**Background**

Our hire company supplies cable-suspended camera dollies to film and sports productions. We build them in our own workshop, and our crews rig and repair them on location. We need a new dolly that runs along one tensioned rope and carries a stabilised cinema camera.

**Goals**

- Run on spans up to 250 m, at up to 50 km/h.
- Carry 7 kg of camera equipment.
- Pan without end at 90°/s. Roll 25° each way at 30°/s. Tilt 45° up and 120° down at 100°/s.
- If power or radio fails at full speed, stop by itself within 30 m on the level, and hold on a 10° slope.
- Slow down before the ends of the run, even after the drive has slipped.
- Weigh at most 12.5 kg without camera equipment.

**Constraints**

- Rope: 8 mm, braided polyester jacket, tensioned to 2.4 kN, often wet.
- A second 8 mm line is sometimes rigged above the first as a backup. It must go in and out at mid-span without tools.
- Nothing may hang more than 650 mm below the rope in any camera position.
- The trolley must fit a case 1,150 mm long inside, with the camera mount taken off by hand.
- Camera: 300 mm long, 140 mm wide and 190 mm high above its base, with two 3/8-16 sockets 38 mm apart along its centreline and a 24 mm lens. Its lens motor clamps to a 15 mm rod. A lens-control unit of 92 × 100 × 42 mm travels with it.
- All control is by radio. Worn parts must be changeable with hand tools.
- Volume: 20 a year.
- The workshop and its suppliers cover what a small machine builder normally uses: casting, welding, machining, sheet metal, moulding, printing, extrusions, finishing, electronics and catalogue parts.

**Design reasoning**

**Getting grip from one wet rope**

At the brief's limits the machine weighs 12.5 + 7 = 19.5 kg, or 191 N. A 10° slope pulls it back with 33 N. Stopping from 13.9 m/s in 30 m takes 19.5 × 13.9² / 60 = 63 N. All of that passes through friction, which I take as 0.15 wet and 0.25 dry.

The simple layout hangs the trolley from two pulleys and drives one. That pulley carries 96 N. Even in a 30° V groove it holds only 96 × 0.15 / sin 15° = 56 N, too little to stop in time. Driving both would do, but needs a second drive or a belt the length of the trolley.

So I let rope tension make the grip. The rope runs under a pulley at each tip and over a drive wheel in the middle, 15.6 mm higher. It presses on the wheel with 2 × 2,400 × 15.6 / 479 = 156 N, whatever the camera weighs. The V turns that into 90 N wet and 150 N dry. A jack screw raises the whole drive by up to 12 mm, which gives 276 N of pressure and 160 N of wet grip.

The tip axles are 958 mm apart because the camera hangs low. Accelerating with 85 N, and the mass centre roughly 0.3 m below the rope, gives a pitching moment of 25 N m. The rope resists with tension times wheelbase, so the trolley pitches 25 / (2,400 × 0.958) = 0.011 rad, or 0.6°. At a 300 mm wheelbase it would be 2°. The frame is 1,006 mm long and fits the case.

Two routed 6 mm plates of 6061 aluminium, 58 mm apart, make the frame. With the drive jacked up, each tip carries (191 + 276) / 2 = 234 N. Where the truss windows start, that puts about 8 MPa in the 9 mm top chord. Turned bars join the plates, with spigots that locate them.

**Drive and brake on the same wheel**

The motor is a 63 mm sensored outrunner of 330 KV, so it gives 0.029 N m/A. Coupled straight to the 88 mm rope circle, 65 A would give 43 N, which leaves only 10 N on the slope. A 16 to 32 tooth belt doubles it to 85 N, with 118 N peak at 90 A. No-load speed at 22.2 V is then 61 km/h.

The tyre is 95 Shore A polyurethane, cured on a turned aluminium hub. It also fills eight 6 mm holes in each flange. Those 16 pegs carry the 5.2 N m peak at 0.3 MPa, so the tyre still drives if its bond fails.

A brake on the motor would be lost with a broken belt. I put a 3.2 N m power-off brake on the wheel's own shaft. It gives 3.2 / 0.044 = 73 N, within the lowest wet grip. It's open only while the motor driver feeds it 12 V, so it closes by itself when that supply dies. Spray on its faces that cost more than 10 of those 73 N would miss the 30 m, and the cowl over it needs vents. So a collar inside the cowl reaches 11 mm past the brake's air gap, 2.5 mm clear all round. In normal running the motor does the slowing. That returns up to 45 A, so the pack is rated for 5C charge, 50 A, and is filled only to 4.1 V a cell.

Motor, belt, brake and wheel form one unit on a milled plate. With the rope slack, four screws free it through the far side of the frame, and the belt is tensioned on the bench.

**Knowing where the rope ends**

The drive wheel can slip, so it can't keep the end points. One tip pulley carries four magnets of alternating pole, read by a two-axis Hall latch. Eight counts a turn on a 40 mm rope circle are 16 mm each. This pulley is aluminium, because it measures. The other tip pulley and the backup line's roller are acetal. That roller turns on a pin with an R-clip, so a crew can draw the pin and lay the line in at mid-span.

**Keeping the camera steady and close**

Geared axes would need smaller motors, but 0.1° of backlash moves the image of a 24 mm lens by 0.04 mm, several pixels. I use direct drive, with one motor size for all three axes: 0.75 N m rated and 2.1 N m peak. Rated torque holds a 7 kg camera 11 mm out of balance. With a radius of gyration of 0.1 m, the camera needs 7 × 0.1² × 7 rad/s² = 0.5 N m to reach tilt speed in a quarter of a second. Pan also swings the upright and battery, and I estimate 1 N m, within the peak.

The motors can be this small only if the camera is balanced. The upright slides along the pan arm, the cradle on two posts, the camera base on cross tubes and the camera plate in a dovetail. Each slide locks by hand.

The pan arm runs back above the camera and the upright drops behind it, so nothing stands before the lens. The arm is bored out to 25 mm. Between an open pocket at its root and the slot where its lead comes out, it's a closed tube, stiff in torsion. The slot weakens the outer part. The crossbar is solid in its middle. The roll joint carries the worst bearing load: about 100 N at 0.19 m, over bearings 26.5 mm apart, puts some 700 N on the rear one and 800 N on the front one, about a third of their static ratings.

Endless pan rules out a plain cable across that joint. A slip ring would have to pass 18 A peaks and data. Giving the gimbal its own 14.8 V battery and radio removes the crossing altogether. Roll and tilt have limited travel, so slack outside loops serve them, and pins in arc slots stop them 2° beyond their working ranges.

The gimbal hangs from a dovetail shoe. It slides in against a stop pin, an index plunger drops into its notch, and a thumb screw clamps it.

**Making twenty a year**

At this number I mill the housings, arms and clamps from solid, and turn the round parts. The tray and roller cheeks are laser-cut and folded. The belt guard, motor cowl and battery holder are printed in PA12, which needs no tooling. The cover is ASA, vacuum-formed over one raised tool, with 3° of draft and rounded edges. The tyre needs only a plain two-piece mould.

**Putting it together**

Bars, mount and pulleys go into the far plate, then the near plate closes the frame. The drive unit, tray and cover follow. Each gimbal joint gets its spindle as a cartridge on guide studs, which keep the magnets off the stator. Finished leads lie in open notches under the caps, so a lead can be replaced without taking the joints apart.

**Check against the brief**

- Span and speed: to be tested. No-load speed leaves a margin on a fresh pack, less on a low one: at 19 V it's only 52 km/h. The drag and voltage drop at 50 km/h have to be worked out, and the belt ratio or motor changed if they take more than that.
- 7 kg payload: torque and bearing load are met by calculation. Steadiness is to be tested.
- Pan, roll and tilt ranges: the stops allow them, but the camera's clearance is to be tested with the balance slides set. They can use up the estimated 2 mm, so it must first be worked out for each setting, and the pan arm or crossbar moved where it's gone. The speeds are to be tested with a full payload.
- Stop within 30 m: 19.5 × 13.9² / (2 × 73) = 26 m from the moment the brake closes, or 22 m at an expected 11.3 kg with a 5.4 kg camera package. To be tested after a lost link, as each 0.1 s of delay adds 1.4 m and only (30 − 26) / 13.9 = 0.3 s is free. The controller board therefore cuts the brake's 12 V after 0.15 s without a valid radio message, which leaves 0.15 s for the brake to close. Missed after a blown main fuse: the coasting motor's 18 V can feed the driver and hold the brake open for a while. Before release, this fault too must cut the 12 V and close the brake within 0.3 s. It has to be worked out how the board tells the motor's 18 V from a low pack, which can sag to 6 × 3.2 = 19 V under load.
- Hold on 10°: met, 73 N against 33 N.
- Slowing before the ends: to be tested. The end points are taught. Protection behind them: missed. A trolley that overruns them can hit the anchor with 19.5 × 13.9² / 2 = 1,900 J, so each end of the rope needs a buffer before release; its stroke has to be worked out and shortens the run.
- Mass: my sum of the parts is 11.3 kg, which the specification carries. It's under 12.5 kg. To be weighed.
- Backup line without tools: met. With pin and roller out, 22 mm between the bushes lets the 8 mm line in.
- Hang below the rope: not shown. The roll and tilt axes lie 407 mm under it at the drive wheel, and the farthest corner sweeps 190 mm, so 597 mm. The balance slides can add some 20 mm, and jacking up the drive 12 mm, which makes 629 mm against 650 mm. The 20 mm is an estimate, so the lowest corner has to be calculated for every balanced position.
- Case and removal by hand: met, 1,006 mm against 1,150 mm, with a plunger and a thumb screw to release.
- Hand-tool service: met for belt, wheel and leads, and for the brake, which unscrews. Bearings change with their pulley, carrier or spindle cartridge.
- Control by radio: met, with both receivers rated for 1.5 km against a 250 m span.
- Camera mounting: met, with two 3/8-16 screws 38 mm apart and a 15 mm rod.

Some weak spots stay open. The main rope must be threaded from its end. On a wet rope, peak drive force slips unless the drive is jacked up. The frame is open, so rain reaches the drive. The trolley's boards are varnished, but the Hall board has no cover, and the bearings rely on their own seals, so all three need a spray test before release. The brake has only 73 N against the 63 N needed if it closes at once, and 0.3 s of delay uses up that margin. The collar in its cowl keeps direct spray off it, but isn't a seal. So before release the whole stop, delay included, must be tested wet. Some camera parts pass the gimbal with an estimated 2 mm to spare. A smooth crawl on Hall sensors alone is unproven, and has to be tried under load before release. The model still lacks the rope-end buffers and the means to cut the brake's 12 V after a blown main fuse.

design.py (build123d, millimetres) builds the pieces and their assembly, and ends with product, the parts list, where each made piece names the folder of its shop programs. Its other words: bodies: what moves as one, the first standing still; joins: how the copies of a body hold; joints: a tree, each at 0 in the pose drawn; stops: copies that meet at the end of a range; couples: gears, screws, belts and cables; cables: drawn only; order: each copy with the way it comes from, and how far; show: about six seconds of the product at work; stands: false if it is held, hung or bolted down; mounted: what a wall, door or bench holds; bends: pressed aside as the other moves; carries: the load of its use; yearly: how many are made in a year; spec: the ratings, loads, sizes and flows of such a product; drives: what moves each axis; tools: tool points with their payload. Part 1 of 5:

FILE: design.py
"""Cable camera trolley: a belt-driven truss carriage on one 8 mm rope, with a three-axis direct-drive gimbal under it."""

from math import acos, asin, atan, copysign, cos, degrees, hypot, pi, radians, sin, sqrt, tan

from build123d import *


# ---- Standard parts
PITCH = {2: 0.4, 2.5: 0.45, 3: 0.5, 4: 0.7, 5: 0.8, 6: 1.0}
CLEAR = {2: 2.4, 2.5: 2.9, 3: 3.4, 4: 4.5, 5: 5.5, 6: 6.6}
COUNTERBORE = {3: 6, 4: 7.5, 5: 9, 6: 11}
SUNK_HEAD = 2.24  # ISO 10642 head, in thread diameters
HEADS = {"ISO4762": {3: (5.5, 3), 4: (7, 4), 5: (8.5, 5), 6: (10, 6)}, "ISO7380": {3: (5.7, 1.65), 4: (7.6, 2.2), 5: (9.5, 2.75), 6: (10.5, 3.3)}, "ISO7045": {2: (4, 1.6), 2.5: (5, 2.1)}}
HEXAGONS, THIN_NUT, LOCK_NUT = {4: 7, 5: 8, 6: 10, 8: 13}, {4: 2, 5: 2.5, 6: 3, 8: 4}, {5: (3.2, 1.8)}  # flats; height of ISO 4035; hexagon and collar of DIN 985
B608, B6001, B6902, B6805 = (8, 22, 7), (12, 28, 8), (15, 28, 7), (25, 37, 7)  # bore, outside, width
IDLER_SEAT, DRIVE_SEAT, FRONT_SEAT = [round(size[1] - 0.01, 2) for size in (B608, B6001, B6805)]  # M7 bores for the outer rings
REAR_SEAT, WAVE = round(B6902[1] + 0.02, 2), (23, 27.6, 0.3, 1.4)  # G7, so that the ring slides under its wave washer: bore, outside, sheet, fitted height
DOWEL, DOWEL_SEAT = (5, 14), 4.98  # the stop pins, 5 m6
LEAD_IN, SHEET_CORNER = 0.5, 5
PCB, THIN_PCB = 1.6, 1.2

# ---- Pose
PAN_POSE, ROLL_POSE, TILT_POSE = 44, 2, 4

# ---- Truss frame: x along the rope, heights from the tip axles
GAP, PLATE_T, PLATE_EDGE = 58, 6, 0.8
TIP_X, TIP_R, CHORD_ANGLE = 479, 24, 10.3
KNEE_X, KNEE_R, FOOT_X, FOOT_Z, FOOT_R = 103, 45, 73, -130, 10
TOP_CHORD, LOW_CHORD, WINDOW_R, NOSE_R = 9, 10, 4.2, 16
WINDOWS_X = (104, 455)
TOP_SPACERS, FOOT_SCREW = [(214, 18), (376, 18)], (62, -122)
LATCH_BAR, LATCH_NODE_R = (133, -75), 9
TRUSS_BARS = [((378, 18), (326, -50), 10.5), ((196, 18), (327, -50), 9.5), ((187, 20), (187, -78), 5), ((184, 18), (130, -77), 8)]
SPACER_D, FRAME_SCREW_L, FRAME_THREAD = 12, 12, 12  # lengths
SPIGOT, SPIGOT_HOLE, TOMMY_HOLE = (6.9, 3), 7, 3  # spigots locate every bar in both plates; a pin in its cross hole holds it against its screws
SKIN, NEAR_POCKETS = 1.5, [(-22, -53, 40, 106), (22, -53, 40, 106), (-66, -47, 40, 98), (66, -47, 40, 98)]  # x, z, width, height; the skin under them is the cover's back wall
FAR_WINDOWS = [(-78, -15, 40, 58), (-73, -89, 34, 26), (-33, -112, 34, 18), (39, -112, 26, 18), (87, 0, 20, 28)]

# ---- Rope and pulleys
ROPE_D, ROPE_DRAWN, ROPE_SAG, SPAN = 8, 900, 1.9, 250000  # 900 mm each way of the longest span, 250 m
GROOVE_R, GROOVE_FLARE = 4.3, 20  # for 8 mm rope
PULLEY_D, PULLEY_ROOT, PULLEY_W, PULLEY_LIP = 44, 32, 22, 19
PULLEY_WEB = PULLEY_W - 2 * B608[2]  # between its two bearings
ACETAL_SEAT = B608[1] - 0.1  # the plain pulleys are acetal; the counting one, which measures, is aluminium
COLLAR_D, SLEEVE_BORE, END_PLAY, MAGNET_PLAY = 11.5, 8.1, 0.1, 0.1
CENTRING = (18.4, 4)  # this flange keeps a pulley's inner spacer in line while the pin is out
COUNT_MAGNET, COUNT_R, COUNT_POLES = (4, 2), 15.5, 4
HALL_BOARD, HALL_Y, HALL_SCREWS = (-17, 33, -21, -8), 16, [(-12, -14), (12, -14)]

# ---- Top roller, for the backup line
ROLLER_Z, CHEEK_T, CHEEK_BEND_R, CHEEK_ANGLE = 56, 3, 3, 45
CHEEK_W, CHEEK_NECK, CHEEK_FOOT, CHEEK_KNEE, CHEEK_SET, CHEEK_TOP, CHEEK_TOP_R = 102, 24, 6, 32, 13, 67, 8
CHEEK_SLOT, CHEEK_SLOT_X = (16, 4), 17
CHEEK_SCREWS = [(x, 15) for x in (-36, 0, 36)]
ROLLER_PIN_L, PIN_HOLE, PIN_WASHER, CLIP_ANGLE = 50, 2, (8.4, 16, 1.6), -70  # ISO 2341 B 8 x 50
BUSH_D, BUSH_SEAT, BUSH_GRIP, BUSH_PLAY = 12, 10, 0.03, 0.2  # pressed into the cheeks

# ---- Travel drive: one unit on the motor plate, which comes out through the far plate. About the wheel's axis: x runs to the motor, y down, z to the far side
WHEEL_Z, TYRE_D, WHEEL_W = -48.5, 92, 16
ROPE_CIRCLE, TYRE_VEE, TYRE_ROOT = 88, 30, 72  # the rope wedges in a V and stays 4 off its root
HUB_D, HUB_FLANGE, HUB_RIM, HUB_WEB, HUB_BOSS = 66, 3, 60, 4, (22, 1)  # the flanges back the tyre's lips
HUB_ROOT_R = 2  # at the flanges' roots, which the wedged rope bends once a turn
HUB_HOLES = (8, 11, 20.5)  # too small for a finger: count, diameter, radius
TYRE_PEGS = (8, 6, 39)  # the tyre fills these holes in both flanges, and is driven by them: count, diameter, radius
SHAFT_D, SHAFT_SLIDE, SHAFT_HEAD, SHAFT_THREAD, SHAFT_END = 12, 11.98, (16, 10.5), 10, -18.5  # M10 x 1
KEY, KEY_Y, KEY_DEPTH, HUB_KEY_DEPTH = (4, 40), 11, 2.5, 1.8  # DIN 6885 A 4 x 4 x 40
CARRIER, CARRIER_R, CARRIER_BOSS, CARRIER_LIP, CARRIER_Z = (40, 70, 6), 8, 34, 24, (33, 65)
CARRIER_SLOTS, BELT_SLIDE, BELT_SLACK = [(x, y) for x in (-12, 12) for y in (-27.5, 27.5)], 7, 5  # the carrier slides to tension the belt; 5 of it toward the motor
CARRIER_WASHER = (4.3, 8, 0.5)  # ISO 7092, over those slots
BELT_PITCH, BELT_W, BELT_TEETH, BELT_BACK, BELT_LAND, BELT_Y = 5, 15, 50, 1.17, 0.57, 22  # HTD 5M
BELT_TOOTH = [(0.58, 1.94), (1.07, 1.61), (1.44, 0.97), (1.8, 0)]  # half a tooth
WHEEL_TEETH, MOTOR_TEETH, PULLEY_FACE, PULLEY_FLANGE, PINION_HUB = 32, 16, 17, 1.5, (17, 8)
WHEEL_PITCH_R, MOTOR_PITCH_R = WHEEL_TEETH * BELT_PITCH / (2 * pi), MOTOR_TEETH * BELT_PITCH / (2 * pi)
BELT_FREE = BELT_TEETH * BELT_PITCH - pi * (WHEEL_PITCH_R + MOTOR_PITCH_R)
MOTOR_X = (BELT_FREE + sqrt(BELT_FREE ** 2 - 8 * (WHEEL_PITCH_R - MOTOR_PITCH_R) ** 2)) / 4
BELT_LEAN = asin((WHEEL_PITCH_R - MOTOR_PITCH_R) / MOTOR_X)
MOTOR_D, MOTOR_L, MOTOR_BASE, MOTOR_SHAFT, MOTOR_PCD = 63, 55, 10, (8, 32), 44  # 6355 outrunner, four M4 on 44
MOTOR_KEY, MOTOR_KEY_Z, MOTOR_KEY_DEPTH, PINION_KEY_DEPTH = (2, 20), -12, 1.2, 1  # DIN 6885 A 2 x 2 x 20
MOTOR_PLATE_R, MOTOR_PLATE_T, MOTOR_PLATE_EAR, MOTOR_PLATE_FOOT, PINION_WAY = 33, 6, 16, 52, 30
MOTOR_PLATE_SCREWS, DRIVE_LIFT = [(-46, -32), (-46, 32), (64, -56), (64, 44)], 12  # the unit rises in slots to press the wheel on the rope
DRIVE_WAY = (47.5, 24)  # radii of the far plate's opening at the wheel and at the motor
JACK, JACK_AT, JACK_SCREWS, JACK_L = (30, 10, 9), (5, -106), [(-10, 0), (10, 0)], 25  # block; its x and z on the frame; a screw through it lifts the unit and is locked by a nut
GUARD_R, GUARD_T, GUARD_Y, GUARD_EAR, GUARD_GAP = (29, 18), 2, 5, 9, 2  # inside radii round the two pulleys
GUARD_SCREWS, INSERT = [(34, 30), (-33, -14)], (4, 6)  # M3 inserts
BRAKE_D, BRAKE_BORE, BRAKE_Z, BRAKE_GAP = 52, 22, (63, 84), 0.2  # it holds the wheel's own shaft, so it needs no belt
BRAKE_SCREWS, BRAKE_EAR, BRAKE_THREAD = [(0, -30), (0, 30)], (9, 4), 10  # its ears stand on two posts of the carrier
ARMATURE_T, ARMATURE_HUB, ARMATURE_END, END_WASHER = 3.3, 18, 90, (3.2, 15, 1)
STUB_D, STUB_SLIDE, STUB_END, STUB_THREAD = 10, 9.98, ARMATURE_END - 0.5, 8  # the end of the shaft that carries the armature
BRAKE_SHIM = (STUB_D, 16, 0.5)  # DIN 988, under the armature's hub; from 0.2 to 0.8 thick, as the air gap needs
BRAKE_KEY, BRAKE_KEY_Z, BRAKE_KEY_DEPTH, ARMATURE_KEY_DEPTH = (3, 10), 83, 1.8, 1.4  # DIN 6885 A 3 x 3 x 10
COWL_X, COWL_R, COWL_H, COWL_T, COWL_EDGE = -6, 36.5, 58, 1.6, 12  # inside sizes, from beyond the brake to the motor
COWL_SCREWS, COWL_LUG = [(5, 42), (22, -42), (94, 30)], (9, 3)
COWL_VENTS, COWL_NOTCHES = (7, 7, 36, 3), ((15, 11), (4, 7))  # count, step, length, width; width and height for the motor's leads and the brake's
COWL_COLLAR = (57, 11)  # bore, which leaves the brake room to slide with the carrier, and reach past its air gap

# ---- Cover and what it hides
COVER_X, COVER_TOP, COVER_SIDE, COVER_KEEL, COVER_BOTTOM = 188, 16.5, -72, 20, -114
COVER_DEPTH, COVER_T, COVER_DRAFT, COVER_R, COVER_EDGE_R, COVER_RIM = 60, 2, 3, 7, 5, 7
COVER_SLOPE = degrees(atan((COVER_SIDE - COVER_BOTTOM) / (COVER_X - COVER_KEEL)))
WINDOW, WINDOW_Z, WINDOW_CORNER, PANE, PANE_Z = (57, 39), -36.5, 3.2, (136, 50, 2), -36
WINDOW_SCREWS, KNOBS, COVER_PINS = [(-60, -25), (60, -25)], [(-93, -84), (93, -84)], [(-97, 20), (97, 20)]
COVER_PIN_SEAT = 2.98  # for 3 m6 pins
KNOB_D, KNOB_H, POST_D, POST_THREAD = 18, 10, 10, 12
LATCH_FROM_PLATE, LATCH_SCREWS, LATCH_REACH = 28, [(-9, 0), (9, 0)], 56
TRAY_T, TRAY_OFF, TRAY_X, TRAY_TOP, TRAY_LOW, SHELF_X, SHELF_Z, SHELF_L, TRAY_BEND_R = 2, 3, 178, 10, -66, 70, -74, 36, 2
TRAY_SCREWS = [(x, z) for x in (-94, 94) for z in (2, -60)]
WIDE_GROMMET, NARROW_GROMMET = (16, 12, 19), (12, 8, 14.5)  # hole, bore, flange
MOTOR_WAY, HALL_WAY, STOP_WAY = (111, -32), (-113, -52), (113, -52)  # where leads pass the near plate's skin
TRAY_WINDOWS = [(0, -33.5, 80, 60, 4), (-70, -30, 28, 52, 6), (70, -30, 28, 52, 6), (-140, -14, 48, 32, 6), (111, -41, 20, 38, 6), (150, -20, 26, 24, 6),
                (*HALL_WAY, 22, 20, 6)]  # x, z, width, height, corner
CLIP, CLIP_LEAD, CHORD_CLIPS, STOP_LEAD_Z, STOP_CLIPS = (12, 8, 4.8), 2.4, (200, 300, 400), -104, (-20, 20)  # cable clips
PACK, PAD_T, STRAP_X, STRAP_W, STRAP_T = (175, 76, 40), 1, 60, 20, 1.5
PACK_TOP = SHELF_Z + PAD_T + PACK[1]
DRIVER, DRIVER_AT, DRIVER_SCREWS = (52, 40, 20), (150, -20), [(-20, -14), (20, 14)]
CONTACTOR, CONTACTOR_AT, CONTACTOR_SCREWS = (56, 18, 14), (150, -55), [(-10, 0), (10, 0)]
XT90, XT90_IN, XT90_PITCH = (22, 21, 10), 8, 11
XT90_AT, XT90_OUT = (-17, 20), (16, 19)  # x and height on the power switch of the battery's plug, which lies, and the driver's, which stands
CONTROLLER, CONTROLLER_AT, CONTROLLER_LIFT = (68, 46), (-140, -14), 6
CONTROLLER_SCREWS = [(x, z) for x in (-30, 30) for z in (-19, 19)]
RADIO, RADIO_AT = (46, 22, 13), (-152, -53)
SWITCH_AT, SWITCH_D = (-70, -60), 16
STANDOFF_D = 4.2

# ---- Gimbal mount
BOTTOM_PLATE_X, BOTTOM_PLATE_Z, RIB_W, RIB_TOP = 69, (-135, -129), 14, -115
ADAPTER, ADAPTER_SCREWS = (58, 52, 19), [(x, y) for x in (-20, 20) for y in (-11, 11)]
ADAPTER_POCKET, FLOOR_POCKET, FLOOR_POCKET_X, RIB_POCKET = (26, 40, 7), (22, 46, 3.5), 41, (10, 30)
DOVETAIL_ANGLE, DOVETAIL_PLAY = 60, 0.1
SHOE_W, SHOE_H, SHOE_STEM = 38, 8, 4.5
SHOE_NOTCH, SHOE_NOTCH_X, SHOE_RAMP, SHOE_STOP = 7, 10, (15.5, 30), (-24, 7, 6)  # alike either way round; ramp: from x, angle; stop pin: x, proud, its notch
PLUNGER_AT, PLUNGER_TIP, PLUNGER_L, PLUNGER_PIN, PLUNGER_THREAD = (-11, -13.5), 19.25, 15, (4, 4), 13  # an M8 x 1 index plunger on the far side
SHOE_SCREW = (5, 16, 20)  # the thumb screw beside it: thread, length, head
NECK_D, NECK_H, NECK_BORE, NECK_PILOT, NECK_SCREW_Z, NECK_SET_Z = 54, 21, 22, 3, 15, 5.5

# ---- Gimbal joint, one size for all axes: z from the output face to the cap, x toward the arm
BARREL_D, BARREL_END, RING_D, RING_END, SHIELD_T, CAP_T = 62, 34, 56, 44, 3, 2.5
LUG_R, LUG_D, LUG_END, LUG_SLOPE, LUG_BLEND, ROOT_BLEND, ROOT_END = 35, 8.4, 16, 5, 3.2, 6.5, 40
STATOR_D, STATOR_BORE, STATOR_Z, END_TURNS, STATOR_RIM, AIR_GAP, ROTOR_BORE = 56, 41, (9.5, 27.5), 4, 1.6, 0.6, 26
STATOR_SLOTS, ROTOR_POLES, BOND = 18, 20, 0.04
CAVITY_D, CAVITY_END, REAR_BOSS_D, REAR_BEARING_Z, REAR_LIP_D = 53, 35, 34, 28, 23
FRONT_BEARING_Z, FRONT_BOSS_D, FRONT_LIP_D, SPIGOT_END = 1.5, 41, 33, 4.5
POCKET_D, POCKET_Z, BOARD_D, BOARD_Z, BOARD_SCREW_R, BOARD_BOSS_D = 45, 38, 44, 41.4, 18.5, 6
PHASE_HOLE, PHASE_R, PHASE_ANGLE, LEAD_Z, LEAD_NOTCH, BOARD_NOTCH_X = 4.5, 19.5, 135, 41, 9, 16
BUS_IN, BUS_ON, IMU_OUT, BUS_SOCKET = (6, 5.5), (-6, 3), (6, -9.7), (8.4, 2)  # the joint board's sockets, on the side of the cap; their depth and height
STOP_R, STOP_SLOT, STOP_TIP = 26, (6, 2), 1.5  # a pin on the driven piece runs in an arc slot of the shield: width, depth
ROLL_STOPS, TILT_STOPS, ROLL_PIN, TILT_PIN = (-27, 27), (-47, 122), 270, 30  # from level, 2 beyond the working ranges; where the pins then stand
CAP_SCREW_R, CAP_RECESS, CAP_EDGE = 24.7, (42, 1.3), 0.8
FLANGE_D, FLANGE_Z, FLANGE_PILOT, SHOULDER_D, SPINDLE_END, SPINDLE_BORE = 44, (-6.5, -0.5), 1, 28, 39.5, (10, 34)
FLANGE_SCREWS = [(x, y) for x in (-15, 15) for y in (-8.5, 8.5)]
RING_NUT, RING_NUT_FLATS, ENCODER_MAGNET = (21, 4), 19, (6, 2.5)  # M15 x 1
SEAT_Z = FLANGE_Z[0] + FLANGE_PILOT  # where the face of a driven piece lies
PAN_Z, ROLL_X, ROLL_Z, TILT_X, TILT_Y = -183, 158, -411, -39, 126  # output faces of the joints

# ---- Pan arm, in the pan joint's coordinates
ARM_ROOT_X, ARM_ROOT_W, ARM_ROOT_Z, ARM_TAPER_X, ARM_END, ARM_W, ARM_Z, ARM_EDGE = 60, 44, (6, 42), 86, 218, 32, (7, 37), 3.5
ARM_STEPS_X, ARM_EDGE_FROM, ARM_CREASE = (82, 74), 92, [(66, 18), (84, 27)]
ARM_GROOVE = (84, 28.5, 6, 1.5)  # from x, z, width, depth
ARM_BORE, ARM_BORE_X, ARM_POCKET, ARM_PLUG = 25, 55, (33, 63, 36, 13), (6, 27, 1)  # a tube, for torsion; pocket: x, x, width, roof
ARM_INWARD, ARM_SLOT_END = 50, 208  # the upright slides this far in, to a stop screw on the far flank; the lead leaves by a slot that outruns both stops
ARM_COIL = (65, 50, 9.5)  # the slack of that lead lies coiled in the tube: first x, pitch, radius
ARM_SCALE, ARM_STOP = (100, 5, 22, 11), (213, 14)  # first tick, step, count, z; x, z
TICK, TICK_LONG, TICK_SHORT = (1, 0.3), 5, 2.5

# ---- Upright, in the roll joint's coordinates
UPRIGHT_W, UPRIGHT_BACK, HEAD_X, HEAD_Z, HEAD_BEVEL = 50, 28, (178, 190, 232), (-1, 36), (5, 10)
SLEEVE_X, SLEEVE_R, SLEEVE_PLAY, SLEEVE_LEAD, SLIT = PAN_Z - sum(ARM_Z) / 2 - ROLL_Z, 4.1, 0.1, 1, 1.5
ARM_CLAMP, ARM_LOCK = (207, 10.5), (226.5, 27)
BUS_LEAD = 4.5  # supply and CAN: four thin-wall cores of 0.5 mm2, 1.3 across, and a pair of 0.08 mm2, in a 0.5 jacket
ARM_LEAD_Z, SEAL = 25, (5, 6)  # the pan lead lies in an open channel; length and height of the slot grommets
NECK_POCKET = (159, 186, 42, 18)  # in its front: x, x, width, floor
BAY_X, BAY_W, BAY_R, BAY_FLOOR, BAY_LEDGE, BAY_LEDGE_L, BAY_LEDGE_GAP = (50, 156), 42, 5.2, 6, 12, 10, 18
MAIN_BOARD, MAIN_SCREWS = (104, 40), [(x, y) for x in (-47, 47) for y in (-13, 13)]
ROLL_OUT, PAN_OUT = (-24, -10), (22, 0)  # its sockets
LID_X, LID_W, LID_T, LID_SCREWS = (37, 171), 49, 1.5, [(x, y) for x in (43, 164) for y in (-9, 9)]
LID_HOLE_X, LID_NOTCH, GROMMET_SPLIT = 60, 7, 0.2  # a keyhole, open to the lower edge, passes over the plugged leads; a split grommet shuts it
SERVICE_LOOP = (105, 19.4)  # x and y of the battery pair's loop behind the holder
FINS, PORT, SIDE_DEPTH = (56, 8.5, 4, 5, 16), (136, 14, 66, 14), 1.5  # first x, step, count, width, end z; x, z, length, width
PORT_HOLE, HOLDER_SCREWS, HOLDER_THREAD = (110, 15.5), [(44, 24), (162, 24)], 6.5

# ---- Gimbal battery and its holder: x rearward from the holder's front wall, z up from its underside
HOLDER_AT, HOLDER, HOLDER_WALL, HOLDER_FLOOR, HOLDER_FOOT = (197, -375), (48, 64, 117), 2.5, 4, 15
HOLDER_CHEEK = [(0, 0), (-14, 0), (-19, 5), (-19, 130), (0, 133), (0, 68), (-6, 63), (-6, 33), (0, 27)]
HOLDER_DIMPLES, HOLDER_RECESS = [(-12.5, 46, 5), (-4, 4, 2.5)], [(-9, 17), (6, 17), (-2, 27), (-9, 27)]  # x, z, diameter
HOLDER_NUB, CELL_LAMPS = (-4, 134, 6), (4, 5, 5, 2)  # x, z, diameter; first x, step, count, diameter
HOLDER_WINDOWS, HOLDER_WINDOW, HOLDER_EYE = (26.5, 57, 87.5), (34, 24), (9, 34, 14, 5)
CELL_PLAY, CELL_CAP, CELL_LIFT, CONTACTS = 0.3, 18, 14, (12, 22, 6)  # fit, lift and contacts
RECEIVER_AT = (-283, -335)

# ---- Roll fork
BAR_H, BAR_MIDDLE, BAR_FRONT, BAR_KNEES, BAR_SCREW_Z, SIDE_SCREW_Y = 36, -13.5, -32, (58, 128), -15, 11.3
BAR_BACK, BAR_BACK_X, BAR_TRIANGLE, BAR_THREAD = -1.5, 90, [(72, -9), (126, -9), (126, -27.5)], 10  # solid and thicker in the middle, for torsion
BAR_POCKET, BAR_BOOT_X, TENON = (131, 148, -14, 8, -20), 141, (4.5, -30, -9)
BAR_RECESS = (141, -15, 9, 6.5, 2)  # x, z, length, width, depth
SIDE_Z, TONGUE_X, TONGUE_TOP, SIDE_END, SIDE_CHANNEL = (26, 38), 33, 32, 189, (8, 5)
SIDE_WINDOWS, SIDE_WINDOW_L, SIDE_SLANT, SIDE_BAND, SIDE_RIM, SIDE_CORNER = (74.5, 25.5, 4), 19, 8, 6.5, 2, 2.1  # first x, step, count
SIDE_DROP, SIDE_DROP_TAIL = (9, 2), (-6.5, 8.3, 4.2)  # a drop-shaped recess round each end screw: diameter, depth; its tail: x from the screw, y, diameter
BLOCK_X, BLOCK_W, BLOCK_STEP, BLOCK_SCREW_X = 56, 39, (41, 20), 37.5
BLOCK_SLOT_END = 47
BLOCK_WELL = (30, 13)  # first x and floor of the well under that slot, which opens to the camera's side
TONGUE_SLOT = (TONGUE_X - 0.3, SIDE_Z[0] - 0.05, TONGUE_TOP)  # its end, and its two faces
BAR_END = TILT_Y + SIDE_Z[0]
GROMMET_D, RUBBER_GRIP = 8, 0.3  # a hole that passes a plug, and how much thicker rubber necks are than their holes and notches
ARM_TIES = (63, 110)  # cable ties round the near arm's spine

# ---- Tilt cradle: x rearward and z up from the tilt axis
POST_Y, CRADLE_POST_D, POST_Z, POST_FOOT, POST_BORE, POST_FLAT = 108, 20, (-131, 9), (23, 3), 14, 0.8
POST_HEAD, POST_HEAD_INNER, POST_SCALE, POST_FLAT_Z, POST_BORE_L, POST_THREAD_L = 50, 95.5, (-120, 5, 18), (-124, -27), 112, 13
POST_NOSE = 11  # it carries the tilt stop's pin
TUBE_X, TUBE_Z, TUBE_D, TUBE_WALL, SOCKET = 20, -99, 15, 1.5, 15
TUBE_PLAY, REAR_TUBE_BORE, ROD_PLAY = 0.1, 15.1, 0.05  # the tubes are ground under size; the rear bore takes up their pitch
CORNER_Y, CORNER_R, CORNER_END_R, CORNER_SCREW_X = (-28, 13), 15, 10.5, -18
CORNER_POCKET = (19, 22)  # between the sockets, and as deep
BASE, BASE_TOP, BASE_SLOT_Z, PLATE_DOVETAIL = (68, 60, 48), -68, -75, 40
BASE_CLAMP_Z, BASE_LOCK, BASE_RELIEF = -111.5, (-15.5, -80), (8, 5)
JAW_L, JAW_Y, JAW_Z, JAW_HEEL, JAW_R = 32, -19.5, -88, 1.5, 4.2  # the seat of its heel
BASE_RIBS, BASE_SHIFT = (-15, 24, 20, 27, 12), 3  # x, x, y, y, height; slid along the tubes to balance the tilt motor
BASE_POCKETS = [(-10, 10, -11, 15, -106), (13, 31, -11, 15, -89), (-31, -21, -11, 15, -89)]  # x, x, y, y, floor
SENSOR_BOX, SENSOR_WALL, SENSOR_SCREWS = (-18, 27, 58, 19), 1.9, [(-10, -123), (19, -123)]
IMU_BOARD, IMU_X, IMU_SCREWS, IMU_LIFT = (30, 36), 4.5, [(-10.5, -13), (10.5, 13)], 2
CAMERA_PLATE, CAMERA_SEAT, CAMERA_SCREWS, CAMERA_SLOT = (-62, 68, 50), -61, (-12, 26), 14
PLATE_POCKETS, PLATE_STOP_X, PLATE_LEAD = [(-50, -31, -12, 12), (44, 57, -12, 12)], 62, (4, 2)
ROD_Y, ROD_Z, ROD_D, ROD_L, ROD_HOLDER_T, ROD_EYE_D = 30, -83, 15, 115, 16, 23  # 15 mm rods at 60 centres
ROD_HOLDER_SCREWS, ROD_HOLDER_THREAD = [(-9, -68), (9, -68)], 8
LEVER_T, LEVER_BOSS, LEVER_W, LEVER_TAIL, LONG_LEVER, SHORT_LEVER, LOCK_LEVER = 7, 1, 16, 7, 39, 28, 25
LEVER_RECESS, LEVER_DIMPLE = (3, 8), (2.5, 1, 0.88)  # round the stud: run, width; near the tip: diameter, depth, share of the length
LOCK_COLLAR, LOCK_HUB, LOCK_T, LOCK_STUDS = (8, 2.5), (11, 8), 4, (40, 20)  # the studs' lengths
STUD_GRIP, CLAMP_STUD_L, ARM_STUD_L = 5.5, 30, 25  # from a lever's underside to the end of its stud; the set lever turns clear over the lock lever

# ---- Camera package, the payload
CAMERA_X, CAMERA_W, CAMERA_TOP, MODULE_X, LENS_Z = (-38, 51), 98, 77, 75, 34.5
LENS = [(-71, 0), (-71, 41), (-85, 48), (-85, 52.5), (-91, 52.5), (-91, 50), (-103, 53.5), (-115, 57), (-115, 59.5), (-121, 59.5), (-121, 56), (-123, 57), (-159, 57), (-160, 56), (-160, 52), (-150, 42), (-150, 0)]
LENS_MOUNT, LENS_RING = (74, -56), (70, -71, -60)
CAMERA_SOCKET = 7  # depth of its 3/8-16 sockets
TOP_RAIL, TOP_BOX = (-48, 72, 90, 90), (22, 80, 50, 95, 116)
V_PLATE, V_BATTERY = (84, 99, 90, -24, 110), (100, 140, 86, -28, 112)
UNDER_BOX, UNDER_BOX_R, UNDER_SCREWS = (-49, 43, -55, 45, -177), 9, [(4.5, -14), (4.5, 14)]
LENS_MOTOR = (-117, -93, 38, 64, -108, -37)

# The tip axles stand so high that the lowest corner, under the cradle, lies on z = 0.
AXLE_Z = -ROLL_Z + (UNDER_BOX[3] + BASE_SHIFT) * sin(radians(ROLL_POSE)) + cos(radians(ROLL_POSE)) * (
    UNDER_BOX_R - (UNDER_BOX[0] + UNDER_BOX_R) * sin(radians(TILT_POSE)) - (UNDER_BOX[4] + UNDER_BOX_R) * cos(radians(TILT_POSE)))

CUT = Mode.SUBTRACT
CENTRE = [(0, 0)]


# ---- Features, added to or cut from the piece that is being built
def disc(d, z0, z1, at=CENTRE, on=Plane.XY, mode=Mode.ADD):
    with BuildSketch(on.offset(z0)) as sketch:
        with Locations(*at):
            Circle(d / 2)
    extrude(sketch.sketch, amount=z1 - z0, dir=on.z_dir, mode=mode)


def bore(d, z0, z1, at=CENTRE, on=Plane.XY):
    disc(d, z0, z1, at, on, CUT)


def pad(x0, x1, y0, y1, z0, z1, r=0, on=Plane.XY, mode=Mode.ADD):
    with BuildSketch(on.offset(z0)) as sketch:
        with Locations(((x0 + x1) / 2, (y0 + y1) / 2)):
            RectangleRounded(abs(x1 - x0), abs(y1 - y0), r) if r else Rectangle(abs(x1 - x0), abs(y1 - y0))
    extrude(sketch.sketch, amount=z1 - z0, dir=on.z_dir, mode=mode)


def block(size, z0, z1, r=0, at=(0, 0), on=Plane.XY, mode=Mode.ADD):
    pad(at[0] - size[0] / 2, at[0] + size[0] / 2, at[1] - size[1] / 2, at[1] + size[1] / 2, z0, z1, r, on, mode)


def prism(corners, z0, z1, r=0, on=Plane.XY, mode=Mode.ADD):
    with BuildSketch(on.offset(z0)) as sketch:
        Polygon(*corners, align=None)
        if r:
            fillet(sketch.vertices(), r)
    extrude(sketch.sketch, amount=z1 - z0, dir=on.z_dir, mode=mode)


def slot(run, d, z0, z1, at=CENTRE, turn=0, on=Plane.XY, mode=CUT):
    with BuildSketch(on.offset(z0)) as sketch:
        with Locations(*at):
            SlotCenterToCenter(run, d, rotation=turn)
    extrude(sketch.sketch, amount=z1 - z0, dir=on.z_dir, mode=mode)


def turned(profile, mode=Mode.ADD):
    """Revolves (diameter, z) corners about z."""
    with BuildSketch(Plane.XZ) as sketch:
        Polygon(*[(d / 2, z) for d, z in profile], align=None)
    revolve(sketch.sketch, Axis.Z, mode=mode)


def tapped(size, depth, at=CENTRE, on=Plane.XY):
    """Blind threads that go down from a plane, with the tap drill two pitches deeper."""
    bore(size, -depth, 0, at, on)
    bore(round(size - PITCH[size], 2), -depth - 2 * PITCH[size], 0, at, on)


def cone(d, at=CENTRE, on=Plane.XY, small=1):
    """A 90 degree countersink or lead-in, d across at a plane."""
    with Locations(*[on.location * Pos(*p) for p in at]):
        Cone(small / 2, d / 2, (d - small) / 2, align=(Align.CENTER, Align.CENTER, Align.MAX), mode=CUT)


def sunk(size, depth, at=CENTRE, on=Plane.XY):
    bore(CLEAR[size], -depth, 0, at, on)
    cone(SUNK_HEAD * size, at, on)


def hexagon(flats, z0, z1, mode=Mode.ADD):
    with BuildSketch(top(z0)) as sketch:
        RegularPolygon(flats / 2, 6, major_radius=False)
    extrude(sketch.sketch, amount=z1 - z0, mode=mode)


def top(z):
    return Plane.XY.offset(z)


def under(z):
    """The plane at height z, seen from below; y runs the other way."""
    return Plane((0, 0, z), (1, 0, 0), (0, 0, -1))


def side(y):
    """The plane at y that looks away from y = 0; on it, points are (x, z) at -y and (x, -z) at +y."""
    return Plane((0, y, 0), (1, 0, 0), (0, 1 if y > 0 else -1, 0))


def on_side(y, points):
    return [(x, -z if y > 0 else z) for x, z in points]


def polar(r, count, start=0):
    return [(r * cos(radians(start + 360 * k / count)), r * sin(radians(start + 360 * k / count))) for k in range(count)]


def both_ends(points):
    return [(way * x, z) for way in (-1, 1) for x, z in points]


def moved(points, by):
    return [(x + by[0], y + by[1]) for x, y in points]


def rims(part, *heights):
    """The outer edges of the flat faces at these heights."""
    return [e for f in part.faces().filter_by(Plane.XY) if any(abs(f.center().Z - z) < 1e-4 for z in heights) for e in f.outer_wire().edges()]


def dovetail(wide, height):
    """The narrow width of a dovetail."""
    return wide - 2 * height / tan(radians(DOVETAIL_ANGLE))


# ---- Trolley
def chord_z(x, inward=0):
    """Height of the truss's rising lower edge at x, or of a line that far inside it."""
    return (inward - TIP_R) / cos(radians(CHORD_ANGLE)) - (TIP_X - x) * tan(radians(CHORD_ANGLE))


def truss(shut=0):
    """What both plates have; the outer face is on top. Windows nearer to the middle than shut keep a skin."""
    touch = (TIP_X + TIP_R * sin(radians(CHORD_ANGLE)), -TIP_R * cos(radians(CHORD_ANGLE)))
    with BuildSketch() as outline:
        with BuildLine():
            Polyline((TIP_X, TIP_R), (0, TIP_R), (0, FOOT_Z), (FOOT_X, FOOT_Z), (KNEE_X, chord_z(KNEE_X)), touch)
            ThreePointArc(touch, (TIP_X + TIP_R, 0), (TIP_X, TIP_R))
        make_face()
        fillet(outline.vertices().filter_by(lambda v: abs(v.X - KNEE_X) < 0.01), KNEE_R)
        fillet(outline.vertices().filter_by(lambda v: abs(v.X - FOOT_X) < 0.01), FOOT_R)
        mirror(about=Plane.YZ)
    with BuildSketch() as windows:
        near, far = WINDOWS_X
        Polygon((near, TIP_R - TOP_CHORD), (near, chord_z(near, LOW_CHORD)), (far, chord_z(far, LOW_CHORD)), (far, TIP_R - TOP_CHORD), align=None)
        fillet(windows.vertices().group_by(Axis.X)[-1], NOSE_R)
        for start, end, width in TRUSS_BARS:
            SlotCenterPoint((Vector(start) + Vector(end)) / 2, end, width, mode=CUT)
        with Locations(LATCH_BAR):
            Circle(LATCH_NODE_R, mode=CUT)
        rounded = [f.offset_2d(-WINDOW_R, Kind.INTERSECTION).offset_2d(WINDOW_R) for f in (w.outer_wire() for w in windows.faces())]
    with BuildSketch() as openings:
        add([Face(w) for w in rounded])
        mirror(about=Plane.YZ)
    extrude(outline.sketch, amount=PLATE_T, dir=(0, 0, 1))
    for window in openings.sketch.faces():
        extrude(Pos(0, 0, SKIN if abs(window.center().X) < shut else 0) * window, amount=PLATE_T, dir=(0, 0, 1), mode=CUT)


def frame_screws():
    return both_ends([(TIP_X, 0), *TOP_SPACERS, LATCH_BAR, FOOT_SCREW])


def plate_seats():
    """For the bars' spigots and for a roller cheek."""
    bore(SPIGOT_HOLE, 0, PLATE_T, frame_screws())
    block((CHEEK_W + 0.4, 2 * TIP_R), PLATE_T - CHEEK_T, PLATE_T, WINDOW_R, (0, CHEEK_FOOT - 0.2 + TIP_R), mode=CUT)
    bore(CLEAR[3], 0, PLATE_T, CHEEK_SCREWS)


def make_near_plate():
    with BuildPart() as plate:
        truss(COVER_X)
        chamfer(plate.edges().group_by(Axis.Z)[-1], PLATE_EDGE)
        plate_seats()
        for x, z, *size in NEAR_POCKETS:
            block(size, SKIN, PLATE_T, 2 * WINDOW_R, (x, z), mode=CUT)
        bore(WIDE_GROMMET[2] + 2, SKIN, PLATE_T, [MOTOR_WAY])
        bore(WIDE_GROMMET[0], 0, SKIN, [MOTOR_WAY])
        bore(NARROW_GROMMET[0], 0, SKIN, [HALL_WAY, STOP_WAY])
        bore(4, 0, PLATE_T, TRAY_SCREWS)
        bore(CLEAR[4], 0, PLATE_T, KNOBS)
        bore(COVER_PIN_SEAT, 0, PLATE_T, COVER_PINS)
    return plate.part


def flipped(points):
    """Points of the frame as they lie on the far plate, which is seen from behind."""
    return [(-x, z) for x, z in points]


def far_threads():
    return {4: flipped(moved(JACK_SCREWS, JACK_AT)), 5: flipped([(x, WHEEL_Z - y) for x, y in MOTOR_PLATE_SCREWS]), 2.5: flipped(moved(HALL_SCREWS, (-TIP_X, 0)))}


def make_far_plate():
    with BuildPart() as plate:
        truss()
        chamfer(plate.edges().group_by(Axis.Z)[-1], PLATE_EDGE)
        plate_seats()
        with BuildSketch():  # the way for the drive unit
            with Locations((0, WHEEL_Z)):
                Circle(DRIVE_WAY[0])
            with Locations(*flipped([(MOTOR_X, WHEEL_Z), (MOTOR_X, WHEEL_Z + DRIVE_LIFT)])):
                Circle(DRIVE_WAY[1])
            make_hull()
        extrude(amount=PLATE_T, dir=(0, 0, 1), mode=CUT)
        for x, z, *size in FAR_WINDOWS:
            block(size, 0, PLATE_T, 2 * WINDOW_R, (-x, z), mode=CUT)
        bore(SWITCH_D + 0.2, 0, PLATE_T, flipped([SWITCH_AT]))
        for size, places in far_threads().items():
            bore(size, 0, PLATE_T, places)
    return plate.part


def tapped_bar(profile, length, size, depth):
    turned(profile)
    tapped(size, depth, on=top(length / 2))
    tapped(size, depth, on=under(-length / 2))


def bar_profile(d, length):
    c, end = LEAD_IN, length / 2
    return [(0, -end), (d - 2 * c, -end), (d, c - end), (d, end - c), (d - 2 * c, end), (0, end)]


def frame_bar(body):
    """The (diameter, z) corners between the plates, and a tapped spigot at each end."""
    d, end, c = SPIGOT[0], GAP / 2 + SPIGOT[1], 0.3
    tip = [(d, GAP / 2), (d, end - c), (d - 2 * c, end), (0, end)]
    tapped_bar([(across, -z) for across, z in tip[::-1]] + body + tip, 2 * end, 5, FRAME_THREAD)


def make_spacer():
    with BuildPart() as spacer:
        frame_bar(bar_profile(SPACER_D, GAP)[1:-1])
        bore(TOMMY_HOLE, -SPACER_D, SPACER_D, on=Plane.XZ)
    return spacer.part


KEEPER_Z, KEEPER_HEAD = GAP / 2 + LATCH_FROM_PLATE + PLATE_T - LATCH_REACH + 1.5, 21  # the keeper screw, from the middle of its bar


def make_latch_bar():
    with BuildPart() as bar:
        frame_bar(bar_profile(SPACER_D, GAP)[1:-1])
        bore(6, -SPACER_D, SPACER_D, [(0, KEEPER_Z)], Plane.XZ)
    return bar.part


AXLE_TOMMY_Z = -PULLEY_W / 2 - TOMMY_HOLE - 0.5


def make_tip_axle():
    end, journal, c = GAP / 2, B608[0], 0.3
    with BuildPart() as axle:
        frame_bar([(COLLAR_D - 2 * c, -end), (COLLAR_D, c - end), (COLLAR_D, -PULLEY_W / 2), (journal, -PULLEY_W / 2), (journal, end - c), (journal - 2 * c, end)])
        bore(TOMMY_HOLE, -COLLAR_D, COLLAR_D, [(0, AXLE_TOMMY_Z)], Plane.XZ)
    return axle.part


def sleeve(length):
    c, inner = 0.3, SLEEVE_BORE
    turned([(inner, 0), (COLLAR_D - 2 * c, 0), (COLLAR_D, c), (COLLAR_D, length - c), (COLLAR_D - 2 * c, length), (inner, length)])


def make_axle_sleeve():
    with BuildPart() as part:
        sleeve((GAP - PULLEY_W) / 2)
    return part.part


NECK_Y = GAP / 2 + PLATE_T - CHEEK_SET  # outer faces of the cheeks at the roller


def make_bearing_spacer():
    """Between the inner rings of each pulley."""
    d, width = CENTRING
    with BuildPart() as part:
        disc(COLLAR_D, 0, PULLEY_WEB)
        disc(d, (PULLEY_WEB - width) / 2, (PULLEY_WEB + width) / 2)
        bore(SLEEVE_BORE, 0, PULLEY_WEB)
    return part.part


BUSH_L = NECK_Y - CHEEK_T - PULLEY_W / 2 - BUSH_PLAY


def make_roller_bush():
    """Its shoulder lies on z = 0, the cheek's inner face. It stays there when the roller's pin is drawn."""
    seat, c = BUSH_SEAT + BUSH_GRIP, 0.3
    with BuildPart() as bush:
        turned([(SLEEVE_BORE, -BUSH_L), (BUSH_D - 2 * c, -BUSH_L), (BUSH_D, c - BUSH_L), (BUSH_D, 0), (seat, 0), (seat, CHEEK_T - c), (seat - 2 * c, CHEEK_T), (SLEEVE_BORE, CHEEK_T)])
    return bush.part


def rope_groove(root):
    """Cuts a round-bottomed groove with flared flanks, about z."""
    centre, flare = root / 2 + GROOVE_R, radians(GROOVE_FLARE)
    r, z, out = centre - GROOVE_R * sin(flare), GROOVE_R * cos(flare), ROPE_D
    with BuildSketch(Plane.XZ) as sketch:
        with BuildLine():
            ThreePointArc((r, z), (root / 2, 0), (r, -z))
            Polyline((r, -z), (r + out, -z - out * tan(flare)), (r + out, z + out * tan(flare)), (r, z))
        make_face()
    revolve(sketch.sketch, Axis.Z, mode=CUT)


def pulley(seat):
    face, web, c = PULLEY_W / 2, PULLEY_WEB / 2, LEAD_IN
    half = [(PULLEY_D, face - 2 * c), (PULLEY_D - 4 * c, face), (seat + 2 * c, face), (seat, face - c), (seat, web), (PULLEY_LIP, web)]
    turned(half + [(d, -z) for d, z in half[::-1]])
    rope_groove(PULLEY_ROOT)


def make_rope_pulley():
    with BuildPart() as part:
        pulley(ACETAL_SEAT)
    return part.part


def make_counting_pulley():
    with BuildPart() as part:
        pulley(IDLER_SEAT)
        bore(COUNT_MAGNET[0] + MAGNET_PLAY, -PULLEY_W / 2, COUNT_MAGNET[1] - PULLEY_W / 2, polar(COUNT_R, COUNT_POLES))
    return part.part


CHEEK_LAP = tan(radians(CHEEK_ANGLE / 2))
CHEEK_BASE = CHEEK_KNEE - (CHEEK_BEND_R + CHEEK_T) * CHEEK_LAP  # where the first bend starts
CHEEK_SLOPE = CHEEK_SET / sin(radians(CHEEK_ANGLE)) - (2 * CHEEK_BEND_R + CHEEK_T) * CHEEK_LAP  # flat length between the bends
CHEEK_NECK_Z = CHEEK_KNEE + CHEEK_SET / tan(radians(CHEEK_ANGLE)) + CHEEK_BEND_R * CHEEK_LAP  # where the second bend ends
CHEEK_SLOT_Y = 0.4 * CHEEK_SLOPE


def make_roller_cheek():
    """The outer face of the foot lies on z = 0; the cheek leans in toward -z."""
    r, t = CHEEK_BEND_R, CHEEK_T
    first = Axis((0, CHEEK_BASE, -r - t), (-1, 0, 0))
    second = Axis((0, CHEEK_NECK_Z, r - CHEEK_SET), (-1, 0, 0))
    slope = Plane(Pos(first.position) * Rot(-CHEEK_ANGLE, 0, 0) * Pos(0, 0, r + t))
    with BuildPart() as cheek:
        pad(-CHEEK_W / 2, CHEEK_W / 2, CHEEK_FOOT, CHEEK_BASE, -t, 0)
        fillet(cheek.edges().filter_by(Axis.Z).group_by(Axis.Y)[0], WINDOW_R)
        revolve(cheek.faces().sort_by(Axis.Y)[-1], first, CHEEK_ANGLE)
        prism([(-CHEEK_W / 2, 0), (CHEEK_W / 2, 0), (CHEEK_NECK / 2, CHEEK_SLOPE), (-CHEEK_NECK / 2, CHEEK_SLOPE)], -t, 0, on=slope)
        slot(CHEEK_SLOT[0] - CHEEK_SLOT[1], CHEEK_SLOT[1], -t, 0, both_ends([(CHEEK_SLOT_X, CHEEK_SLOT_Y)]), on=slope)
        with BuildPart() as neck:
            pad(-CHEEK_NECK / 2, CHEEK_NECK / 2, CHEEK_NECK_Z, CHEEK_TOP, -CHEEK_SET - t, -CHEEK_SET)
            fillet(neck.edges().filter_by(Axis.Z).group_by(Axis.Y)[-1], CHEEK_TOP_R)
            revolve(neck.faces().sort_by(Axis.Y)[0], second, CHEEK_ANGLE)
        bore(BUSH_SEAT, -CHEEK_SET - t, -CHEEK_SET, [(0, ROLLER_Z)])
        sunk(3, t, CHEEK_SCREWS)
    return cheek.part


def keyway(z0, z1, reach=SHAFT_D / 2 + HUB_KEY_DEPTH, width=KEY[0]):
    pad(0, reach, -width / 2, width / 2, z0, z1, mode=CUT)


HUB_HOLES_AT, PEGS_AT = [polar(r, count, 180 / count) for count, _, r in (HUB_HOLES, TYRE_PEGS)]
HUB_HALF = WHEEL_W / 2 + HUB_FLANGE


def bed_corners(part):
    """The two edges where the tyre's bed meets the flanges."""
    return part.edges().filter_by(GeomType.CIRCLE).filter_by(lambda e: abs(e.radius - HUB_D / 2) < 1e-3)


def make_drive_hub():
    half, bed, boss, end, c = HUB_HALF, WHEEL_W / 2, HUB_BOSS[0], HUB_HALF + HUB_BOSS[1], LEAD_IN
    with BuildPart() as hub:
        turned([(SHAFT_D + 2 * c, -half), (TYRE_D, -half), (TYRE_D, -bed), (HUB_D, -bed), (HUB_D, bed), (TYRE_D, bed), (TYRE_D, half), (boss, half), (boss, end),
                (SHAFT_D + 2 * c, end), (SHAFT_D, end - c), (SHAFT_D, c - half)])
        fillet(bed_corners(hub.part), HUB_ROOT_R)
        turned([(boss, -half), (HUB_RIM, -half), (HUB_RIM, half - HUB_WEB), (boss, half - HUB_WEB)], CUT)
        bore(HUB_HOLES[1], -half, half, HUB_HOLES_AT)
        bore(TYRE_PEGS[1], -half, half, PEGS_AT)
        keyway(-half, end)
    return hub.part


def vee(d):
    """Half the width of the tyre's groove at this diameter."""
    half = radians(TYRE_VEE / 2)
    return ROPE_D / 2 / cos(half) + (d - ROPE_CIRCLE) / 2 * tan(half)

def make_drive_tyre():
    with BuildPart() as tyre:
        disc(TYRE_D, -WHEEL_W / 2, WHEEL_W / 2)
        bore(HUB_D, -WHEEL_W / 2, WHEEL_W / 2)
        fillet(bed_corners(tyre.part), HUB_ROOT_R)
        disc(TYRE_PEGS[1], -HUB_HALF, HUB_HALF, PEGS_AT)
        turned([(TYRE_ROOT, vee(TYRE_ROOT)), (TYRE_ROOT, -vee(TYRE_ROOT)), (TYRE_D, -vee(TYRE_D)), (TYRE_D, vee(TYRE_D))], CUT)
    return tyre.part


SHAFT_RELIEF, SHAFT_RELIEF_Z = (8.4, 2), -HUB_HALF - 1
MOTOR_PLATE_Z = GAP / 2 + PLATE_T
MOTOR_Z = MOTOR_PLATE_Z + MOTOR_PLATE_T  # the motor and the carrier's flange stand on it
SLIDE_X = BELT_SLACK - BELT_SLIDE / 2  # the middle of the carrier's travel
CARRIER_SCREWS = moved(CARRIER_SLOTS, (SLIDE_X, 0))
STUB_Z, BRAKE_KEY_FLOOR = CARRIER_Z[1] + SHAFT_HEAD[1], STUB_D / 2 - BRAKE_KEY_DEPTH
ARMATURE_Z = STUB_Z + BRAKE_SHIM[2]


def make_drive_shaft():
    """The nut draws hub, pulley, both inner rings and their sleeve against the head. The brake's armature sits on the stub beyond it, on a shim that sets its air gap."""
    (first, last), head, (relief, width), c = CARRIER_Z, SHAFT_HEAD[0], SHAFT_RELIEF, LEAD_IN
    start = SHAFT_RELIEF_Z + width
    with BuildPart() as shaft:
        turned([(0, SHAFT_END), (SHAFT_THREAD - 4 * c, SHAFT_END), (SHAFT_THREAD, SHAFT_END + 2 * c), (SHAFT_THREAD, SHAFT_RELIEF_Z), (relief, SHAFT_RELIEF_Z), (relief, start),
                (SHAFT_SLIDE - 2 * c, start), (SHAFT_SLIDE, start + c), (SHAFT_SLIDE, first), (SHAFT_D, first), (SHAFT_D, last), (head, last), (head, STUB_Z - c),
                (head - 2 * c, STUB_Z), (STUB_SLIDE, STUB_Z), (STUB_SLIDE, STUB_END - c), (STUB_SLIDE - 2 * c, STUB_END), (0, STUB_END)])
        slot(KEY[1] - KEY[0], KEY[0], SHAFT_D / 2 - KEY_DEPTH, SHAFT_D, [(0, KEY_Y)], 90, Plane.YZ)
        slot(BRAKE_KEY[1] - BRAKE_KEY[0], BRAKE_KEY[0], BRAKE_KEY_FLOOR, STUB_D, [(0, BRAKE_KEY_Z)], 90, Plane.YZ)
        tapped(3, STUB_THREAD, on=top(STUB_END))
    return shaft.part


def make_bearing_carrier():
    """It holds both bearings of the drive shaft in line. The flange stands on z = 0; the boss slides in the motor plate, and centres the brake."""
    low, high, posts = [z - MOTOR_Z for z in (*CARRIER_Z, BRAKE_Z[0])]
    with BuildPart() as carrier:
        block(CARRIER, 0, CARRIER[2], CARRIER_R)
        disc(CARRIER_BOSS - 0.1, low, high)
        chamfer(rims(carrier.part, low, high), LEAD_IN)
        bore(CARRIER_LIP, low, high)
        bore(DRIVE_SEAT, low, low + B6001[2] + END_PLAY)
        bore(DRIVE_SEAT, high - B6001[2], high)
        for face in (under(low), top(high)):
            cone(DRIVE_SEAT + 2 * LEAD_IN, on=face, small=DRIVE_SEAT - 1)
        slot(BELT_SLIDE, CLEAR[4], 0, CARRIER[2], CARRIER_SLOTS)
        disc(BRAKE_EAR[0], CARRIER[2], posts, BRAKE_SCREWS)
        tapped(4, BRAKE_THREAD, BRAKE_SCREWS, top(posts))
    return carrier.part


def cowl_lugs():
    """From the line between wheel and motor out to the cowl's screws."""
    with BuildSketch() as sketch:
        for x, y in COWL_SCREWS:
            SlotCenterPoint(((x + min(x, MOTOR_X)) / 2, y / 2), (x, y), COWL_LUG[0])
    return sketch.sketch


def make_motor_plate():
    """About the wheel's axis. Its slots run down from the screws, and its foot stands on the jack screw."""
    t, ear, slots = MOTOR_PLATE_T, MOTOR_PLATE_EAR, moved(MOTOR_PLATE_SCREWS, (0, DRIVE_LIFT / 2))
    with BuildPart() as plate:
        with BuildSketch():
            SlotCenterPoint((MOTOR_X / 2, 0), (MOTOR_X, 0), 2 * MOTOR_PLATE_R)
            for x, y in slots:
                SlotCenterPoint(((x + max(x, 0)) / 2, y / 2), (x, y), ear)
            with Locations(*slots):
                SlotCenterToCenter(DRIVE_LIFT, ear, rotation=90)
            with Locations((JACK_AT[0], MOTOR_PLATE_FOOT / 2)):
                RectangleRounded(ear, MOTOR_PLATE_FOOT, 2)
            with Locations(*GUARD_SCREWS, *CARRIER_SCREWS):
                Circle(GUARD_EAR / 2)
            add(cowl_lugs())
            offset(amount=WINDOW_R)
            offset(amount=-WINDOW_R)
        extrude(amount=t, dir=(0, 0, 1))
        slot(BELT_SLIDE, CARRIER_BOSS, 0, t, [(SLIDE_X, 0)])
        slot(DRIVE_LIFT, CLEAR[5], 0, t, slots, 90)
        bore(PINION_WAY, 0, t, [(MOTOR_X, 0)])
        sunk(4, t, moved(polar(MOTOR_PCD / 2, 4, 45), (MOTOR_X, 0)), under(0))
        bore(4, 0, t, CARRIER_SCREWS)
        bore(CLEAR[3], 0, t, GUARD_SCREWS)
        bore(3, 0, t, COWL_SCREWS)
    return plate.part


def make_motor_cowl():
    """It stands on the motor plate, over the bell and the brake, and lifts with them. Air enters round its rim and leaves by slots in its end and underside. A collar keeps spray off the brake's air gap."""
    length, middle, outside, crown = MOTOR_X - COWL_X, [((MOTOR_X + COWL_X) / 2, 0)], COWL_R + COWL_T, COWL_H + COWL_T
    count, step, vent, width = COWL_VENTS
    collar, low = COWL_COLLAR[0], BRAKE_Z[1] - COWL_COLLAR[1] - MOTOR_Z
    with BuildPart() as cowl:
        slot(length, 2 * outside, 0, crown, middle, mode=Mode.ADD)
        fillet(rims(cowl.part, crown), COWL_EDGE + COWL_T)
        extrude(cowl_lugs(), amount=COWL_LUG[1], dir=(0, 0, 1))
        with BuildPart(mode=CUT) as room:
            slot(length, 2 * COWL_R, 0, COWL_H, middle, mode=Mode.ADD)
            fillet(rims(room.part, COWL_H), COWL_EDGE)
            turned([(collar, low), (collar + 2 * COWL_T, low), (collar + 2 * COWL_T, crown), (collar, crown)], CUT)  # the collar stays
        bore(CLEAR[3], 0, COWL_LUG[1], COWL_SCREWS)
        slot(vent - width, width, COWL_H - COWL_T, crown, [(MOTOR_X + step * (k - count // 2), 0) for k in range(count)], 90)
        slot(vent - width, width, -2 * COWL_T, 0, on_side(1, [(MOTOR_X - width - step * k, COWL_H / 2) for k in range(count)]), 90, side(outside))
        for (wide, high), place in zip(COWL_NOTCHES, ((MOTOR_X + COWL_R, WHEEL_Z - MOTOR_WAY[1]), (COWL_X - COWL_R, 0))):
            block((COWL_R, wide), 0, high, at=place, mode=CUT)
    return cowl.part


def make_jack_block():
    """On the far plate's outer face; y runs up."""
    with BuildPart() as jack:
        block(JACK, 0, JACK[2], 2)
        bore(CLEAR[4], 0, JACK[2], JACK_SCREWS)
        bore(4, -JACK[1], JACK[1], [(0, JACK[2] / 2)], Plane.XZ)
    return jack.part


def belt_room(outward):
    """Round both pulleys, with the wheel's at either end of its slide."""
    with BuildSketch() as sketch:
        with Locations((BELT_SLACK - BELT_SLIDE, 0), (BELT_SLACK, 0)):
            Circle(GUARD_R[0] + outward)
        with Locations((MOTOR_X, 0)):
            Circle(GUARD_R[1] + outward)
        make_hull()
    return sketch.sketch


def make_belt_guard():
    """It stands on the motor plate; the wheel closes its large end."""
    low, rim, high = GUARD_Y, HUB_HALF + GUARD_GAP, MOTOR_PLATE_Z
    with BuildPart() as guard:
        extrude(Pos(0, 0, low) * belt_room(GUARD_T), amount=high - low, dir=(0, 0, 1))
        for x, y in GUARD_SCREWS:
            slot(hypot(x, y), GUARD_EAR, rim, high, [(x / 2, y / 2)], degrees(atan(y / x)), mode=Mode.ADD)
        extrude(Pos(0, 0, low + GUARD_T) * belt_room(0), amount=high, dir=(0, 0, 1), mode=CUT)
        slot(BELT_SLIDE, TYRE_D + 2 * GUARD_GAP, low, rim, [(SLIDE_X, 0)])
        bore(INSERT[0], high - INSERT[1] - 1.5, high, GUARD_SCREWS)
    return guard.part


def make_bottom_plate():
    """In the frame's coordinates."""
    low, high = BOTTOM_PLATE_Z
    with BuildPart() as plate:
        block((2 * BOTTOM_PLATE_X, GAP), low, RIB_TOP)
        chamfer(plate.edges().filter_by(Axis.Y), 3)
        block((2 * FOOT_SCREW[0] - RIB_W, GAP), high, RIB_TOP, mode=CUT)
        for place in CENTRE + both_ends([(FLOOR_POCKET_X, 0)]):
            block(FLOOR_POCKET, high - FLOOR_POCKET[2], high, 8.2, place, mode=CUT)
        block((2 * (FOOT_SCREW[0] + RIB_POCKET[0]) - RIB_W, RIB_POCKET[1]), high, RIB_TOP, 8.2, mode=CUT)
        bore(CLEAR[5], low, high, ADAPTER_SCREWS)
        for y in (-GAP / 2, GAP / 2):
            feet = on_side(y, both_ends([FOOT_SCREW]))
            disc(SPIGOT[0], 0, SPIGOT[1], feet, side(y))
            tapped(5, FRAME_THREAD, feet, side(y).offset(SPIGOT[1]))
    return plate.part


def make_gimbal_adapter():
    """The top lies on z = 0. The shoe slides in from +x against the stop pin, where the plunger drops into its notch and the thumb screw clamps it."""
    h, wide = ADAPTER[2], SHOE_W + DOVETAIL_PLAY
    narrow = dovetail(wide, SHOE_H)
    with BuildPart() as adapter:
        block(ADAPTER, -h, 0, 2)
        prism([(-narrow / 2, -h), (narrow / 2, -h), (wide / 2, SHOE_H - h), (-wide / 2, SHOE_H - h)], -ADAPTER[0], ADAPTER[0], on=Plane.YZ, mode=CUT)
        block(ADAPTER_POCKET, -ADAPTER_POCKET[2], 0, 6.2, mode=CUT)
        bore(5, SHOE_H - h, 0, ADAPTER_SCREWS)
        bore(DOWEL_SEAT, SHOE_H - h, 0, [(SHOE_STOP[0], 0)])
        flank = side(ADAPTER[1] / 2)
        bore(SHOE_SCREW[0], -ADAPTER[1] / 2, 0, on_side(1, [(SHOE_NOTCH_X, SHOE_H / 2 - h)]), flank)
        bore(8, -PLUNGER_THREAD, 0, on_side(1, [PLUNGER_AT]), flank)
        bore(7, -PLUNGER_THREAD - 2, 0, on_side(1, [PLUNGER_AT]), flank)
    return adapter.part


def cover_outline(inward, z, r):
    """The cover's outline at height z, so far inside its outline at the rim."""
    with BuildSketch(top(z)) as sketch:
        Polygon((-COVER_X, COVER_TOP), (-COVER_X, COVER_SIDE), (-COVER_KEEL, COVER_BOTTOM), (COVER_KEEL, COVER_BOTTOM), (COVER_X, COVER_SIDE), (COVER_X, COVER_TOP), align=None)
        if inward:
            offset(amount=-inward, kind=Kind.INTERSECTION)
        fillet(sketch.vertices(), r)
    return sketch.sketch


def cover_form(inward):
    """The drafted, round-edged solid under the cover's outside (0) or inside (the wall)."""
    height = COVER_DEPTH - inward
    with BuildPart() as form:
        extrude(cover_outline(inward, 0, COVER_R + 2 - inward), amount=height, taper=COVER_DRAFT)
        fillet(form.edges().group_by(Axis.Z)[-1], COVER_EDGE_R - inward)
    return form.part


def latch_place(way):
    """On the cover's sloping underside, in line with a latch bar: z stands off the wall, x points to the frame."""
    along = (LATCH_BAR[0] - COVER_KEEL) * cos(radians(COVER_SLOPE)) + (LATCH_BAR[1] - COVER_BOTTOM) * sin(radians(COVER_SLOPE))
    return (Pos(way * COVER_KEEL, COVER_BOTTOM, 0) * Rot(0, 0, way * COVER_SLOPE) * Pos(way * along, 0, 0) * Rot(-COVER_DRAFT, 0, 0)
            * Plane((0, 0, LATCH_FROM_PLATE), (0, 0, -1), (0, -1, 0)).location)
